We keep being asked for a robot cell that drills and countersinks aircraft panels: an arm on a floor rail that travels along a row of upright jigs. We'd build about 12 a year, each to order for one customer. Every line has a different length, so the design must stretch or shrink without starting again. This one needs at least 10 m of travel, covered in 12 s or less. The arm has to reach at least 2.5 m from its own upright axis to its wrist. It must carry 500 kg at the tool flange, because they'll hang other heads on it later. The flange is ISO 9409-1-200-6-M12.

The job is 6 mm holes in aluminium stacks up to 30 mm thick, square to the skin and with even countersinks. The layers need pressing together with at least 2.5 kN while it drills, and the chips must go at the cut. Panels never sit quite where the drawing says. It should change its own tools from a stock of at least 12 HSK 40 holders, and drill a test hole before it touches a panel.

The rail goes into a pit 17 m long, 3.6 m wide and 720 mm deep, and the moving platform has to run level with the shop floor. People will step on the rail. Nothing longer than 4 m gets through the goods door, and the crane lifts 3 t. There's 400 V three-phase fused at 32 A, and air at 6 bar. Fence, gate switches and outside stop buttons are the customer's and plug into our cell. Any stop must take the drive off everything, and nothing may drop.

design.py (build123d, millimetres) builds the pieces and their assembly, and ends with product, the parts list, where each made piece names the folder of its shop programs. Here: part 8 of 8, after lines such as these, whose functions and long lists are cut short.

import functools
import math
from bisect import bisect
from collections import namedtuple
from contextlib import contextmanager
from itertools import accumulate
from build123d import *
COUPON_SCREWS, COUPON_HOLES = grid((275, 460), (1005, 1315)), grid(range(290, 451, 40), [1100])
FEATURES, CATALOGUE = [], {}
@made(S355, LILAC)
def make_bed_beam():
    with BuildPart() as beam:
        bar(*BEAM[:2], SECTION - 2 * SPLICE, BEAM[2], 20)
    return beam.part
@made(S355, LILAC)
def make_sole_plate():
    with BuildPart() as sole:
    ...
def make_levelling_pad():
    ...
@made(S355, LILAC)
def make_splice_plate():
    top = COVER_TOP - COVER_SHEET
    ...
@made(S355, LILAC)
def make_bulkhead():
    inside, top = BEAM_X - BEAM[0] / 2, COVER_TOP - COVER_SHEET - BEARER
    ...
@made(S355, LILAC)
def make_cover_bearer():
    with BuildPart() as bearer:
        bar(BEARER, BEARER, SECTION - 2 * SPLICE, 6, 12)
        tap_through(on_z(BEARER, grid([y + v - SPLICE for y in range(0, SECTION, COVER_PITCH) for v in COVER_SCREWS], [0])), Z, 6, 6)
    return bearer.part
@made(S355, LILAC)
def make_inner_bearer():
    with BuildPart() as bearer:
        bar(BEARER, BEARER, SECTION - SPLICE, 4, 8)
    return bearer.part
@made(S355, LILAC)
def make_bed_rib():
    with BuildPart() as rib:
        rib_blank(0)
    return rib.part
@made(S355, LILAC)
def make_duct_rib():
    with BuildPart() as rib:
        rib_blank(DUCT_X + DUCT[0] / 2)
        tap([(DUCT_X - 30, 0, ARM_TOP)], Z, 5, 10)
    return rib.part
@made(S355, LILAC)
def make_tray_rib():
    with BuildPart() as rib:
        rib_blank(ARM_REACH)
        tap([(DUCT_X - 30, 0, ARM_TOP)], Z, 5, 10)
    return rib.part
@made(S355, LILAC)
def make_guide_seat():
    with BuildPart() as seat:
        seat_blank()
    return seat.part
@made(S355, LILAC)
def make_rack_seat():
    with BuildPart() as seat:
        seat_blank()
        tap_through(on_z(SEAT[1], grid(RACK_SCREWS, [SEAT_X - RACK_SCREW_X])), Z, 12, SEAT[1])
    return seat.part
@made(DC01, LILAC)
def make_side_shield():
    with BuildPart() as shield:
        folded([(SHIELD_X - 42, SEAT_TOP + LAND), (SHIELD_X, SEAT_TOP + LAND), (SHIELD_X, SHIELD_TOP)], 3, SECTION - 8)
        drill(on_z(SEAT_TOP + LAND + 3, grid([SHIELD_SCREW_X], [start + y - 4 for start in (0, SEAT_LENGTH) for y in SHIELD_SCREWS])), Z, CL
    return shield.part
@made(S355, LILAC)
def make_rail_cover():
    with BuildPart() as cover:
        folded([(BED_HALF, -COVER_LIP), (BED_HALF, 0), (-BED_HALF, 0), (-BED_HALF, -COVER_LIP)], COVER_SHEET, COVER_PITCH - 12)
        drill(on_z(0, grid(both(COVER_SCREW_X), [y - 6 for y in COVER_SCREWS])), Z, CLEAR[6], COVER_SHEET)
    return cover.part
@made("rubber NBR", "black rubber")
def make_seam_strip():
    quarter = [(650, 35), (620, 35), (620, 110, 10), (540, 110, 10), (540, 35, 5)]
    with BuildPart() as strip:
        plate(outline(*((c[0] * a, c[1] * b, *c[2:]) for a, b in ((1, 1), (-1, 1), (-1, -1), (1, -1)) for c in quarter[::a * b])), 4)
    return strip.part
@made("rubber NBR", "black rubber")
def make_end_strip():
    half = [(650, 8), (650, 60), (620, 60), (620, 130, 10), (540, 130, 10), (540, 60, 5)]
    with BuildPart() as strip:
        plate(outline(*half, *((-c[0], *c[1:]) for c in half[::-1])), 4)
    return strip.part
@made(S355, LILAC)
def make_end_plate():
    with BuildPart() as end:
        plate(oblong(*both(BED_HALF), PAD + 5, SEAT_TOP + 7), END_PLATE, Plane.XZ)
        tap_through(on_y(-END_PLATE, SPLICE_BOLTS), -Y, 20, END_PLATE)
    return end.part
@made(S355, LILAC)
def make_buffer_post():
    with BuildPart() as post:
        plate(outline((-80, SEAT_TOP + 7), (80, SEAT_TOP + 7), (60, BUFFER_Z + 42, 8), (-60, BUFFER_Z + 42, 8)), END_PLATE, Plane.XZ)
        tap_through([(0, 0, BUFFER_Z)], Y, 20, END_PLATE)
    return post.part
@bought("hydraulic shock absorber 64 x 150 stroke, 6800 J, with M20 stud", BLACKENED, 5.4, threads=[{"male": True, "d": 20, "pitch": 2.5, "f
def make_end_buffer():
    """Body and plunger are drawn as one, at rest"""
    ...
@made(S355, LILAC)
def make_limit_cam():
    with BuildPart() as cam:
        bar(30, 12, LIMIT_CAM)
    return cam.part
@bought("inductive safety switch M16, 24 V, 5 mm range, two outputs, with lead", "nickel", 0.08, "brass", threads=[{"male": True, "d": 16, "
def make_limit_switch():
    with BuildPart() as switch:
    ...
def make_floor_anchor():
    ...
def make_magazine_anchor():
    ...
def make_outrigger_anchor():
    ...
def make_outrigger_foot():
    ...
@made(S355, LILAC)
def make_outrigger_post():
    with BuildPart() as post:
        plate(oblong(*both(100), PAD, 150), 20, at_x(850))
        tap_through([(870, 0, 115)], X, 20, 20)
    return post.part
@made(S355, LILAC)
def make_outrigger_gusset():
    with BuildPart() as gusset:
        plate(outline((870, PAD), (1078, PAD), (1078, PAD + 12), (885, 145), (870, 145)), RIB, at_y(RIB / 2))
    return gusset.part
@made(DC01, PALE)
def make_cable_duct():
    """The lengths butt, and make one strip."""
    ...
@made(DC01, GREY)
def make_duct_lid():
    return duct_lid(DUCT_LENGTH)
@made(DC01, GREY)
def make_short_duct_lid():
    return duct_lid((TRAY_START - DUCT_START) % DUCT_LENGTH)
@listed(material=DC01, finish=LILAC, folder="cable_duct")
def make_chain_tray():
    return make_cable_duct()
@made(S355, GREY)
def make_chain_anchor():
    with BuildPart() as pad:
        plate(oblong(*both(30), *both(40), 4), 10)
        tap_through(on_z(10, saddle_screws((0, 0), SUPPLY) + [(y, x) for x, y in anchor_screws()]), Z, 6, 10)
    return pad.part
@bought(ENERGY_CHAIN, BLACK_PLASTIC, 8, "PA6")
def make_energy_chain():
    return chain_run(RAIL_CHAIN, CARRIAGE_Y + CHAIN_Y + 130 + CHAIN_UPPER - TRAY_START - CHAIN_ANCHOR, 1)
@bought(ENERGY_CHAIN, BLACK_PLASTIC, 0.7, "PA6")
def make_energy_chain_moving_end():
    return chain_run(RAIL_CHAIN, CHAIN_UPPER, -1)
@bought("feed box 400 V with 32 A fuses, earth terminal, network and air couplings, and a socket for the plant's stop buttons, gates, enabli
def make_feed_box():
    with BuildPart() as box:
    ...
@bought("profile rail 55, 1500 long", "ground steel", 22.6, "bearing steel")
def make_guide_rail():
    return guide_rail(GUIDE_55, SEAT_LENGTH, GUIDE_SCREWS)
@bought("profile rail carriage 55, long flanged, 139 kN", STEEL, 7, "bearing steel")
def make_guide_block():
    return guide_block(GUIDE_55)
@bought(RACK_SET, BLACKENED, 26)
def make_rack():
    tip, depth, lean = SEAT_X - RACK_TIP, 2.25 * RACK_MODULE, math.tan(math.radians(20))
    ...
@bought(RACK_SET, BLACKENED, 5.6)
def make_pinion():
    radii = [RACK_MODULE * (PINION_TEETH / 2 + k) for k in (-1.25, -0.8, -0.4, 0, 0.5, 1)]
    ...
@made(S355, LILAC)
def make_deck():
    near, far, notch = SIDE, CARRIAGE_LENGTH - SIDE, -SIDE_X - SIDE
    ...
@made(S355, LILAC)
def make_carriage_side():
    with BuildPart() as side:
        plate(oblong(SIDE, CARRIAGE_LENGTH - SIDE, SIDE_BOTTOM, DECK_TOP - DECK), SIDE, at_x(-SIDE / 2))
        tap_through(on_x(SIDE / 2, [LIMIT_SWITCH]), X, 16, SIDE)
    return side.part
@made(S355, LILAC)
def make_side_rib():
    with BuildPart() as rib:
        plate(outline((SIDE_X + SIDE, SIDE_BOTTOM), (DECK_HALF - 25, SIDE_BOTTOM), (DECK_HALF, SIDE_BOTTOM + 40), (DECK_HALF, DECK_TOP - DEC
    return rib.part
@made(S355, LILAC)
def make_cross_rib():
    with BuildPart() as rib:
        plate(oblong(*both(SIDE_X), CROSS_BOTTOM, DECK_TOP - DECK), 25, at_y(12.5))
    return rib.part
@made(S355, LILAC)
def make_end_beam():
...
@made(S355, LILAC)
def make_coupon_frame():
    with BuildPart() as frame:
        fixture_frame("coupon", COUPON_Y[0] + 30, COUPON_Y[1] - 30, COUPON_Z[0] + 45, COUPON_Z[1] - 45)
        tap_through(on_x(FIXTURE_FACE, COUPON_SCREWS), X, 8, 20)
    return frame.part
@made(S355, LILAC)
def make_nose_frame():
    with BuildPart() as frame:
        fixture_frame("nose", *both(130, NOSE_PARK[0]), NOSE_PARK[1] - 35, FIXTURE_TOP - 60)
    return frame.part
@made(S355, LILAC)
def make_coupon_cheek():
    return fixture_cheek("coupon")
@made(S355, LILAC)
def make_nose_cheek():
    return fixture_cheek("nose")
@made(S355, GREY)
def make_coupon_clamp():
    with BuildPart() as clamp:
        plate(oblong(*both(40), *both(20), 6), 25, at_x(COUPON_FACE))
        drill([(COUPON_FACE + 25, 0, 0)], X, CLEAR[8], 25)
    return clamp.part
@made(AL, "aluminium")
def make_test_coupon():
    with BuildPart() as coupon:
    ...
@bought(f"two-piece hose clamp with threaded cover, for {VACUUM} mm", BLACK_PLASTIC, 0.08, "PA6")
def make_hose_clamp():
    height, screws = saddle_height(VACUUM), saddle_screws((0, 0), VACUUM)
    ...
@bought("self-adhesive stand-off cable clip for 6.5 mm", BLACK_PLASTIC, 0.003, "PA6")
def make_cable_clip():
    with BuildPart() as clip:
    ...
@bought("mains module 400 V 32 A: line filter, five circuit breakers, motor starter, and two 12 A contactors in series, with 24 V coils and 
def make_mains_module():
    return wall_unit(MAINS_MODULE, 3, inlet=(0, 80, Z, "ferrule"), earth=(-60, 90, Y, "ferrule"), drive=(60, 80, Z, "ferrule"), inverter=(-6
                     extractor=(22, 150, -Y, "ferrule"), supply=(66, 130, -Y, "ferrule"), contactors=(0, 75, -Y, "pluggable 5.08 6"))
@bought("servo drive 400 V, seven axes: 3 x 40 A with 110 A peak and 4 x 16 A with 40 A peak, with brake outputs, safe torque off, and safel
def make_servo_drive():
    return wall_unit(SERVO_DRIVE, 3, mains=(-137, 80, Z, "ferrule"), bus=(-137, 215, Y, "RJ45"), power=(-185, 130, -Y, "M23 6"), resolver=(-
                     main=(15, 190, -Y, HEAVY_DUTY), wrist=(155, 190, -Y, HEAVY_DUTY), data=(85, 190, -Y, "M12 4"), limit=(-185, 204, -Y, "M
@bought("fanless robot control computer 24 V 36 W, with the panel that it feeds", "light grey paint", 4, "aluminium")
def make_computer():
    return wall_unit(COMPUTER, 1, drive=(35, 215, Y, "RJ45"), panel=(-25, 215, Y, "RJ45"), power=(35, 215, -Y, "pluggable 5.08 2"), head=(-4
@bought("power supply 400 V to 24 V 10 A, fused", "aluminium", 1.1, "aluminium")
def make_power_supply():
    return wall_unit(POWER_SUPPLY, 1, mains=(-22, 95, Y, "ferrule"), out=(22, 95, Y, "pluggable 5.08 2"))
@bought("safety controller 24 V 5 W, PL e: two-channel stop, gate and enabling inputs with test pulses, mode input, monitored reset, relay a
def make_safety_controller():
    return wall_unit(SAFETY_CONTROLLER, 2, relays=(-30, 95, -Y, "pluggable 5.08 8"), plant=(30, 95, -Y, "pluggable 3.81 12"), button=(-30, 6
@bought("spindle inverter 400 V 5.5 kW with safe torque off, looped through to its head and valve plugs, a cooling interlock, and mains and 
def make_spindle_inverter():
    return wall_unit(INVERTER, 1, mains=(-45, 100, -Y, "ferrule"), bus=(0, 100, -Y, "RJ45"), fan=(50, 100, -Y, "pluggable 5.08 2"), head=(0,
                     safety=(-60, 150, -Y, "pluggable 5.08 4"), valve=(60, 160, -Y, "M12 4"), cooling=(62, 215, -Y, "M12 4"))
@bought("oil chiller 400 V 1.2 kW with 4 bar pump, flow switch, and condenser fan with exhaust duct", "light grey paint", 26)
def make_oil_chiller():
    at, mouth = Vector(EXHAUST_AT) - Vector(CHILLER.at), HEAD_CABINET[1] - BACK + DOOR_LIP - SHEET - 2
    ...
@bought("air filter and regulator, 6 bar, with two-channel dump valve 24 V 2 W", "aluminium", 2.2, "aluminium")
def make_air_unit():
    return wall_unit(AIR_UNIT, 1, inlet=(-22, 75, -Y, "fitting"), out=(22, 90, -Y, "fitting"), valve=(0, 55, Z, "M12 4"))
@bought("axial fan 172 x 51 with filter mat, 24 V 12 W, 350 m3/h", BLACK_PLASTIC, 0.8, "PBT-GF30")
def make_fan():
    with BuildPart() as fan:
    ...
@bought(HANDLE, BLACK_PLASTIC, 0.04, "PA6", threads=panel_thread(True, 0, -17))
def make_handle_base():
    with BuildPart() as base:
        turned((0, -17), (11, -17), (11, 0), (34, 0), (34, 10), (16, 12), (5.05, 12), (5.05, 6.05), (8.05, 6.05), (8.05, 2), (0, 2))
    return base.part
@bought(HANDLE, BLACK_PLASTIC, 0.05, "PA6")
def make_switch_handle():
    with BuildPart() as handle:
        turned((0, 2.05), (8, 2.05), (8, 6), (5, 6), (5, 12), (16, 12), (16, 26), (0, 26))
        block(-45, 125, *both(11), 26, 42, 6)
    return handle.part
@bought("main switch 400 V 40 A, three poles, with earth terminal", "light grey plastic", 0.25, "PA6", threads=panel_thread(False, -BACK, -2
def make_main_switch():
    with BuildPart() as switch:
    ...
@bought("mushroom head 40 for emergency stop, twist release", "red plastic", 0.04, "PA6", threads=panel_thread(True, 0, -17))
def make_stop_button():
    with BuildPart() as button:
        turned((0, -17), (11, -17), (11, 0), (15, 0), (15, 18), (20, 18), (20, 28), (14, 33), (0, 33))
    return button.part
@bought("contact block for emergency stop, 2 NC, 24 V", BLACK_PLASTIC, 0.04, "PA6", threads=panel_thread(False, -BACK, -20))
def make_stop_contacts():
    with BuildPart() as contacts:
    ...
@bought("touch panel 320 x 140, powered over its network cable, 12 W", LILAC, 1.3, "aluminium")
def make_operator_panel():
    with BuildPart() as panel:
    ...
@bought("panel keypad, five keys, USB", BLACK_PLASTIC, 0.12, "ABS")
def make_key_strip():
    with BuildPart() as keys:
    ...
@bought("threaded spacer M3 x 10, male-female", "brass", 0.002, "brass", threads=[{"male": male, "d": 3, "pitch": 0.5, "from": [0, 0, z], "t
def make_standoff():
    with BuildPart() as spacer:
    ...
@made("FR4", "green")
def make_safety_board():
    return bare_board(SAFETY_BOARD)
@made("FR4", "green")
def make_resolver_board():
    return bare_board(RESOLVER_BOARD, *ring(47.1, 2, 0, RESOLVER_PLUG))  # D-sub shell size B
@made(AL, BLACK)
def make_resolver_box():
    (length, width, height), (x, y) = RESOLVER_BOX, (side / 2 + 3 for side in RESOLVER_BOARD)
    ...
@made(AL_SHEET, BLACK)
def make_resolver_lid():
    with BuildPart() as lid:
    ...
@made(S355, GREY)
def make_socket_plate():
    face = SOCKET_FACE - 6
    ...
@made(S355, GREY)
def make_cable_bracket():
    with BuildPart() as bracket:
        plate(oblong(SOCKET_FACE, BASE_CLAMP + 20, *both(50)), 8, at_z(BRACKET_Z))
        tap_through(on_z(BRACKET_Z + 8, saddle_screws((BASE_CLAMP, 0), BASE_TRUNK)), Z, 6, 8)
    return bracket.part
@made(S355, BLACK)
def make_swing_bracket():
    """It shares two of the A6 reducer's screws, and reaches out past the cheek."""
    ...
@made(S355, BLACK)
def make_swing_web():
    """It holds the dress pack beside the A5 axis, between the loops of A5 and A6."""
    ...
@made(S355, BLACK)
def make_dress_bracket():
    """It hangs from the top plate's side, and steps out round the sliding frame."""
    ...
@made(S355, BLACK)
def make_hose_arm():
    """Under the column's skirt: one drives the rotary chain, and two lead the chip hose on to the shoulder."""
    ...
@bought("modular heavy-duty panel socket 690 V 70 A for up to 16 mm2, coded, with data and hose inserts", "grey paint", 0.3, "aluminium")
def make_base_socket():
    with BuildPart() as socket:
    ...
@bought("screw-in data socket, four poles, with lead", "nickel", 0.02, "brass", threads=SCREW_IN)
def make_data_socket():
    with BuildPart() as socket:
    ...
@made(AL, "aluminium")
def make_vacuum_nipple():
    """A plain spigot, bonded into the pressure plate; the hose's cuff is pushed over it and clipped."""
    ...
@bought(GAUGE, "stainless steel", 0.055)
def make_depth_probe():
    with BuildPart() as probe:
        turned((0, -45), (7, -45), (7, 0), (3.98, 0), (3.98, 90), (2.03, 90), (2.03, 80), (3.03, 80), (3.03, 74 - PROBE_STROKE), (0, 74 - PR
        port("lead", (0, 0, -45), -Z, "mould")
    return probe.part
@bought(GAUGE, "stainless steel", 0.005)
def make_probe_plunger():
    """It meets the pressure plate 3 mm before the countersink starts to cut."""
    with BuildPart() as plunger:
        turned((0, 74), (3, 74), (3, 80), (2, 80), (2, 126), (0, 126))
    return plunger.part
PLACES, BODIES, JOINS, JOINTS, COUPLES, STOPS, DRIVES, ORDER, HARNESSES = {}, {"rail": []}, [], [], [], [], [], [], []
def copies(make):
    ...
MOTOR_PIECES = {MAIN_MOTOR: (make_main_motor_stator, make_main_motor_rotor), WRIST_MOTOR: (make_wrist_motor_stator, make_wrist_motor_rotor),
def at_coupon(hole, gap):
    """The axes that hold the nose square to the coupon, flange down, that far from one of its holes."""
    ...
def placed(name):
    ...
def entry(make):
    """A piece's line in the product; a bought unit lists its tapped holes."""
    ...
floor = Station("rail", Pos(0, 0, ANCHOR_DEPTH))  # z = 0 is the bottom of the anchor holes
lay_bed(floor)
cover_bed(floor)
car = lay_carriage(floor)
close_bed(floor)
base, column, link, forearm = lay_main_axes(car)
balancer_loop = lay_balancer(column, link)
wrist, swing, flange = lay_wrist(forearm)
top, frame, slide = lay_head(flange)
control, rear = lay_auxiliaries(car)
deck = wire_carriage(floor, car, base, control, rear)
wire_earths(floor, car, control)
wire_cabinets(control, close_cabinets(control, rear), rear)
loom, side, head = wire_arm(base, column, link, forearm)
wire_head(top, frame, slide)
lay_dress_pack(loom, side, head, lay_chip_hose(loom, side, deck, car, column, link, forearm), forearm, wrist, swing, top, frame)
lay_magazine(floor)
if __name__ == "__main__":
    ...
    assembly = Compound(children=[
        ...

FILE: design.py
        *placed("A2 reducer input"),  # A2 reducer input
        *placed("A2 stop"),  # A2 stop
        *placed("Screw M16x65"),  # Screw M16x65
        *placed("Screw M16x110"),  # Screw M16x110
        *placed("Link arm"),  # Link arm
        *placed("Stop pin"),  # Stop pin
        *placed("A2 thrust ring"),  # A2 thrust ring
        *placed("Screw M20x80"),  # Screw M20x80
        *placed("Forearm"),  # Forearm
        *placed("Pad cover"),  # Pad cover
        *placed("Screw M6x16"),  # Screw M6x16
        *placed("A3 reducer case"),  # A3 reducer case
        *placed("A3 reducer output"),  # A3 reducer output
        *placed("A3 reducer input"),  # A3 reducer input
        *placed("A3 stop"),  # A3 stop
        *placed("Screw M12x90"),  # Screw M12x90
        *placed("A3 thrust ring"),  # A3 thrust ring
        *placed("Screw M16x70"),  # Screw M16x70
        *placed("Shoulder lid"),  # Shoulder lid
        *placed("Button screw M6x20"),  # Button screw M6x20
        *placed("Elbow lid"),  # Elbow lid
        *placed("Balancer pin"),  # Balancer pin
        *placed("Set screw M10x30"),  # Set screw M10x30
        *placed("Balancer barrel"),  # Balancer barrel
        *placed("Balancer rod"),  # Balancer rod
        *placed("Wrist body"),  # Wrist body
        *placed("Oil plug"),  # Oil plug
        *placed("Middle shaft"),  # Middle shaft
        *placed("Steady bush"),  # Steady bush
        *placed("Small needle bearing"),  # Small needle bearing
        *placed("Inner seal"),  # Inner seal
        *placed("Root bush"),  # Root bush
        *placed("O-ring 95x3"),  # O-ring 95x3
        *placed("Root seal"),  # Root seal
        *placed("Root bearing inner"),  # Root bearing inner
        *placed("Root bearing outer"),  # Root bearing outer
        *placed("Key"),  # Key
        *placed("Middle mitre gear"),  # Middle mitre gear
        *placed("Set screw M6x8"),  # Set screw M6x8
        *placed("Inner shaft"),  # Inner shaft
        *placed("Shaft collar"),  # Shaft collar
        *placed("Collar pin"),  # Collar pin
        *placed("Inner mitre gear"),  # Inner mitre gear
        *placed("Gear spacer"),  # Gear spacer
        *placed("Front bearing inner"),  # Front bearing inner
        *placed("Front bearing outer"),  # Front bearing outer
        *placed("Shaft washer"),  # Shaft washer
        *placed("Button screw M8x20"),  # Button screw M8x20
        *placed("Bearing cap"),  # Bearing cap
        *placed("Swing housing"),  # Swing housing
        *placed("Swing seal"),  # Swing seal
        *placed("Swing bearing inner"),  # Swing bearing inner
        *placed("Swing bearing outer"),  # Swing bearing outer
        *placed("A5 reducer case"),  # A5 reducer case
        *placed("A5 reducer output"),  # A5 reducer output
        *placed("A5 reducer input"),  # A5 reducer input
        *placed("O-ring 235x3"),  # O-ring 235x3
        *placed("Screw M10x40"),  # Screw M10x40
        *placed("A6 reducer case"),  # A6 reducer case
        *placed("A6 reducer output"),  # A6 reducer output
        *placed("A6 reducer input"),  # A6 reducer input
        *placed("O-ring 195x3"),  # O-ring 195x3
        *placed("Last mitre gear"),  # Last mitre gear
        *placed("Screw M10x45"),  # Screw M10x45
        *placed("Bearing sleeve"),  # Bearing sleeve
        *placed("O-ring 85x3"),  # O-ring 85x3
        *placed("Sleeve seal"),  # Sleeve seal
        *placed("Sleeve bearing inner"),  # Sleeve bearing inner
        *placed("Sleeve bearing outer"),  # Sleeve bearing outer
        *placed("Cross shaft"),  # Cross shaft
        *placed("Short key"),  # Short key
        *placed("Wrist pulley"),  # Wrist pulley
        *placed("Wide key"),  # Wide key
        *placed("Mitre gear"),  # Mitre gear
        *placed("Screw M8x25"),  # Screw M8x25
        *placed("Pulley bush"),  # Pulley bush
        *placed("Pulley shaft"),  # Pulley shaft
        *placed("A5 thrust ring"),  # A5 thrust ring
        *placed("Screw M12x45"),  # Screw M12x45
        *placed("A5 belt"),  # A5 belt
        *placed("Roller hub"),  # Roller hub
        *placed("Tension roller"),  # Tension roller
        *placed("Screw M10x50"),  # Screw M10x50
        *placed("A6 belt"),  # A6 belt
        *placed("Left wrist cover"),  # Left wrist cover
        *placed("Screw M6x20"),  # Screw M6x20
        *placed("Right wrist cover"),  # Right wrist cover
        *placed("Swing bracket"),  # Swing bracket
        *placed("Swing web"),  # Swing web
        *placed("Screw M10x55"),  # Screw M10x55
        *placed("Tool flange"),  # Tool flange
        *placed("A4 reducer case"),  # A4 reducer case
        *placed("A4 reducer output"),  # A4 reducer output
        *placed("A4 reducer input"),  # A4 reducer input
        *placed("Screw M12x110"),  # Screw M12x110
        *placed("Outer shaft"),  # Outer shaft
        *placed("Large needle bearing"),  # Large needle bearing
        *placed("A4 thrust ring"),  # A4 thrust ring
        *placed("Rear bearing inner"),  # Rear bearing inner
        *placed("Rear bearing outer"),  # Rear bearing outer
        *placed("Outer pulley"),  # Outer pulley
        *placed("Middle pulley"),  # Middle pulley
        *placed("Rear belt"),  # Rear belt
        *placed("Shaft coupling"),  # Shaft coupling
        *placed("Flange pin"),  # Flange pin
        *placed("Motor housing"),  # Motor housing
        *placed("Motor pulley"),  # Motor pulley
        *placed("Motor washer"),  # Motor washer
        *placed("Screw M8x35"),  # Screw M8x35
        *placed("Motor hoop"),  # Motor hoop
        *placed("Pilot ring"),  # Pilot ring
        *placed("Head adapter"),  # Head adapter
        *placed("Screw M12x30"),  # Screw M12x30
        *placed("Head deck"),  # Head deck
        *placed("Clamp rail"),  # Clamp rail
        *placed("Screw M5x20"),  # Screw M5x20
        *placed("Rod lug"),  # Rod lug
        *placed("Feed rail"),  # Feed rail
        *placed("Feed slide"),  # Feed slide
        *placed("Head block"),  # Head block
        *placed("Screw M5x12"),  # Screw M5x12
        *placed("Spindle seat"),  # Spindle seat
        *placed("Spindle body"),  # Spindle body
        *placed("Spindle rotor"),  # Spindle rotor
        *placed("Spindle cap"),  # Spindle cap
        *placed("Screw M8x60"),  # Screw M8x60
        *placed("Depth probe"),  # Depth probe
        *placed("Probe plunger"),  # Probe plunger
        *placed("Set screw M4x10"),  # Set screw M4x10
        *placed("Tool"),  # Tool
        *placed("Ball screw"),  # Ball screw
        *placed("Ball nut"),  # Ball nut
        *placed("Feed bulkhead"),  # Feed bulkhead
        *placed("Thrust bearing inner"),  # Thrust bearing inner
        *placed("Thrust bearing outer"),  # Thrust bearing outer
        *placed("Thrust cap"),  # Thrust cap
        *placed("Screw M4x12"),  # Screw M4x12
        *placed("Feed motor stator"),  # Feed motor stator
        *placed("Feed motor rotor"),  # Feed motor rotor
        *placed("Screw M5x35"),  # Screw M5x35
        *placed("Motor nut"),  # Motor nut
        *placed("Feed pulley"),  # Feed pulley
        *placed("Set screw M4x6"),  # Set screw M4x6
        *placed("Lock nut"),  # Lock nut
        *placed("Small key"),  # Small key
        *placed("Screw pulley"),  # Screw pulley
        *placed("Feed belt"),  # Feed belt
        *placed("Pressure plate"),  # Pressure plate
        *placed("Vacuum nipple"),  # Vacuum nipple
        *placed("Tail bearing inner"),  # Tail bearing inner
        *placed("Tail bearing outer"),  # Tail bearing outer
        *placed("Head tie"),  # Head tie
        *placed("Head side"),  # Head side
        *placed("Frame pin"),  # Frame pin
        *placed("Button screw M6x25"),  # Button screw M6x25
        *placed("Screw M8x30"),  # Screw M8x30
        *placed("Nose magnet"),  # Nose magnet
        *placed("Nose foot"),  # Nose foot
        *placed("Nose liner"),  # Nose liner
        *placed("Nose"),  # Nose
        *placed("Screw M6x25"),  # Screw M6x25
        *placed("Laser sensor"),  # Laser sensor
        *placed("Screw M4x50"),  # Screw M4x50
        *placed("Camera"),  # Camera
        *placed("Screw M4x60"),  # Screw M4x60
        *placed("Sensor hub"),  # Sensor hub
        *placed("Screw M4x40"),  # Screw M4x40
        *placed("Head top plate"),  # Head top plate
        *placed("Cylinder bracket"),  # Cylinder bracket
        *placed("Clamp cylinder"),  # Clamp cylinder
        *placed("Clamp rod"),  # Clamp rod
        *placed("Screw M8x130"),  # Screw M8x130
        *placed("Head boom"),  # Head boom
        *placed("Dress bracket"),  # Dress bracket
        *placed("Head box"),  # Head box
        *placed("Screw M6x12"),  # Screw M6x12
        *placed("Screw M12x50"),  # Screw M12x50
        *placed("Extractor"),  # Extractor
        *placed("Extractor bands"),  # Extractor bands
        *placed("Long grille"),  # Long grille
        *placed("Short grille"),  # Short grille
        *placed("Bolt M10x20"),  # Bolt M10x20
        *placed("Head cabinet shell"),  # Head cabinet shell
        *placed("Head cabinet floor"),  # Head cabinet floor
        *placed("Head cabinet side"),  # Head cabinet side
        *placed("Head cabinet frame"),  # Head cabinet frame
        *placed("Head cabinet front"),  # Head cabinet front
        *placed("Head cabinet back"),  # Head cabinet back
        *placed("Air unit"),  # Air unit
        *placed("Screw M5x8"),  # Screw M5x8
        *placed("Oil chiller"),  # Oil chiller
        *placed("Spindle inverter"),  # Spindle inverter
        *placed("Fan"),  # Fan
        *placed("Screw M4x55"),  # Screw M4x55
        *placed("Cable gland 22 mm"),  # Cable gland 22 mm
        *placed("Cable gland 12 mm"),  # Cable gland 12 mm
        *placed("Screw M10x20"),  # Screw M10x20
        *placed("Controller shell"),  # Controller shell
        *placed("Controller floor"),  # Controller floor
        *placed("Controller side"),  # Controller side
        *placed("Controller frame"),  # Controller frame
        *placed("Controller front"),  # Controller front
        *placed("Controller back"),  # Controller back
        *placed("Mains module"),  # Mains module
        *placed("Computer"),  # Computer
        *placed("Servo drive"),  # Servo drive
        *placed("Power supply"),  # Power supply
        *placed("Safety controller"),  # Safety controller
        *placed("Standoff"),  # Standoff
        *placed("Safety board"),  # Safety board
        *placed("Screw M3x6"),  # Screw M3x6
        *placed("Cable gland 26 mm"),  # Cable gland 26 mm
        *placed("Cable gland 50 mm"),  # Cable gland 50 mm
        *placed("Cable gland 8 mm"),  # Cable gland 8 mm
        *placed("Cable clip"),  # Cable clip
        *placed("Stop button"),  # Stop button
        *placed("Stop contacts"),  # Stop contacts
        *placed("Main switch"),  # Main switch
        *placed("Cable clamp 32 mm"),  # Cable clamp 32 mm
        *placed("Screw M6x55"),  # Screw M6x55
        *placed("Cable clamp 50 mm"),  # Cable clamp 50 mm
        *placed("Screw M6x75"),  # Screw M6x75
        *placed("Cable clamp 22 mm"),  # Cable clamp 22 mm
        *placed("Screw M6x45"),  # Screw M6x45
        *placed("Cable clamp 30 mm"),  # Cable clamp 30 mm
        *placed("Chain anchor"),  # Chain anchor
        *placed("Energy chain"),  # Energy chain
        *placed("Energy chain moving end"),  # Energy chain moving end
        *placed("Duct lid"),  # Duct lid
        *placed("Short duct lid"),  # Short duct lid
        *placed("Button screw M4x6"),  # Button screw M4x6
        *placed("Head cabinet door"),  # Head cabinet door
        *placed("Head cabinet door end"),  # Head cabinet door end
        *placed("Door lock"),  # Door lock
        *placed("Lock insert"),  # Lock insert
        *placed("Lock tongue"),  # Lock tongue
        *placed("Button screw M5x8"),  # Button screw M5x8
        *placed("Hinge pin"),  # Hinge pin
        *placed("Hinge sleeve"),  # Hinge sleeve
        *placed("Controller door"),  # Controller door
        *placed("Controller door end"),  # Controller door end
        *placed("Operator panel"),  # Operator panel
        *placed("Key strip"),  # Key strip
        *placed("Button screw M4x12"),  # Button screw M4x12
        *placed("Panel nut"),  # Panel nut
        *placed("Handle base"),  # Handle base
        *placed("Switch handle"),  # Switch handle
        *placed("Cable gland 56 mm"),  # Cable gland 56 mm
        *placed("Cable gland 48 mm"),  # Cable gland 48 mm
        *placed("Cable clamp 58 mm"),  # Cable clamp 58 mm
        *placed("Cable clamp 28 mm"),  # Cable clamp 28 mm
        *placed("Screw M6x50"),  # Screw M6x50
        *placed("Cable gland 38 mm"),  # Cable gland 38 mm
        *placed("Resolver box"),  # Resolver box
        *placed("Resolver board"),  # Resolver board
        *placed("Resolver lid"),  # Resolver lid
        *placed("Head chain"),  # Head chain
        *placed("Head chain moving end"),  # Head chain moving end
        *placed("Cable clamp 24 mm"),  # Cable clamp 24 mm
        *placed("Cable clamp 14 mm"),  # Cable clamp 14 mm
        *placed("Screw M6x40"),  # Screw M6x40
        *placed("Hose arm"),  # Hose arm
        *placed("Rotary chain"),  # Rotary chain
        *placed("Rotary chain moving end"),  # Rotary chain moving end
        *placed("Hose clamp"),  # Hose clamp
        *placed("Screw M6x60"),  # Screw M6x60
        *placed("Cable clamp 46 mm"),  # Cable clamp 46 mm
        *placed("Screw M6x70"),  # Screw M6x70
        *placed("Magazine foot"),  # Magazine foot
        *placed("Near post"),  # Near post
        *placed("Post gusset"),  # Post gusset
        *placed("Magazine beam"),  # Magazine beam
        *placed("Magazine post"),  # Magazine post
        *placed("Magazine cap"),  # Magazine cap
        *placed("Coupon cheek"),  # Coupon cheek
        *placed("Coupon frame"),  # Coupon frame
        *placed("Nose cheek"),  # Nose cheek
        *placed("Nose frame"),  # Nose frame
        *placed("Clip post"),  # Clip post
        *placed("Tool board"),  # Tool board
        *placed("Rack brace"),  # Rack brace
        *placed("Magazine roof"),  # Magazine roof
        *placed("Clip bar"),  # Clip bar
        *placed("Clip bar end"),  # Clip bar end
        *placed("Magazine anchor"),  # Magazine anchor
        *placed("Test coupon"),  # Test coupon
        *placed("Coupon clamp"),  # Coupon clamp
        *placed("Screw M8x50"),  # Screw M8x50
        *placed("Tool clip"),  # Tool clip
        *placed("Nose fork"),  # Nose fork
        *placed("Clip washer"),  # Clip washer
        *placed("Magazine hood"),  # Magazine hood
        *placed("Screw M8x16"),  # Screw M8x16
    ])

    product = {
        "name": "Rail-mounted robotic drilling cell",
        "yearly": 12,

        "pieces": {name: entry(CATALOGUE[name]) for name in PLACES},
        "bodies": BODIES, "joins": JOINS, "joints": JOINTS, "stops": STOPS, "couples": COUPLES, "loops": [balancer_loop], "drives": DRIVES, "order": ORDER,
        "followers": [{"joint": "probe", "between": ["Probe plunger-1", "Pressure plate-1"], "toward": 1}, {"joint": "A1 stop", "between": ["Drag ring-1", "Stop sleeve-1"], "pushed": True}],
        # Supply: 400 V, 32 A from the fuses in the feed box, through the rail chain and the main switch to the mains module, whose breakers feed the servo drive (25 A),
        #   the extractor (8 A), the spindle inverter (10 A), the chiller (3 A) and the power supply. That gives 24 V, 10 A to the safety board,
        #   and through it to the drive's logic and brakes, the computer and the fan (9 A in all); the head cabinet's fan is on the inverter.
        # Rail and A1 to A6: motors and brakes on the servo drive (Rail motor, Arm feed, Arm); the arm's resolvers on the resolver board, the rail's on the drive.
        #   A1 to A3 take 33 A without end and 102 A at their peak, on 16 mm2 cores and 70 A contacts; the others 10 A, on 2.5 mm2.
        # Spindle on the inverter (Head feed, Arm, Head loop), which stops it when the chiller's flow switch opens (Flow switch). Its tool sensors and thermistor are on the head box
        #   (Head loop): it starts only with the tool clamped and the winding cool, and the arm leaves a tool in its clip only when it reads released.
        # Feed motor with its brake, its resolver and the hub each on a plug of their own on the head box (Head frame), as are valves and depth probe; lasers and camera on the hub.
        # Stop circuit: the safety controller sends different test pulses down two channels, through the button beside the panel (Stop button) and, by the rail chain and the feed box,
        #   through the plant's stop buttons, gate switches and enabling switch; the plant's mode key and its reset button, outside the fence, come the same way (Supply).
        #   It drops the safety board's two force-guided relays (Stop relays) and the mains module's two contactors, which feed the extractor and the chiller (Contactors),
        #   and pulls them in again only on a reset, and only if the break contacts of all four have closed.
        #   With the key on teach, the enabling switch stands in for the gates and the drive holds all axes to safe speed. Each relay cuts one torque-off input of the servo drive (Drive logic),
        #   the spindle inverter (Head cabinet) and the feed drive (Head feed, Arm), and one channel of the dump valve, which vents the clamp cylinder and its rod lock (Dump valve).
        #   All brakes and the rod lock then close. The rail's limit switch is on the servo drive.
        # Earth: 10 mm2 leads to the bed, the carriage, and the back and case of each cabinet.
        "harnesses": HARNESSES,
        "tools": [{"on": "Tool flange-1", "at": top.point((0, 0, 0)), "payload_kg": 500}],
        "stands": False,
        "mounted": copies(make_floor_anchor) + copies(make_outrigger_anchor) + copies(make_magazine_anchor) + copies(make_levelling_pad) + copies(make_outrigger_foot) + copies(make_magazine_foot),
        "show": [{"move": {"rail": -2600, "A1": 25, "A2": -22, "A3": 30, "A4": 30, "A5": -25, "A6": 35}, "seconds": 2},
                 {"move": at_coupon(COUPON_HOLES[3], 600), "seconds": 2},
                 {"move": at_coupon(COUPON_HOLES[3], 45), "seconds": 0.7},
                 {"move": {"clamp": 45}, "seconds": 0.5},
                 {"move": {"feed": 142, "spindle": 7200}, "seconds": 0.8, "steady": True},
                 {"move": {"feed": 0, "clamp": 0, "spindle": 10800}, "seconds": 0.6},
                 {"move": at_coupon(COUPON_HOLES[3], 600), "seconds": 0.6}],
        # The fence, its gate switches, mode key and reset button, and the teach pendant belong to the plant, and plug into the feed box
        "spec": {"grams": 14_700_000, "volts": 400, "watts": 22000},
    }
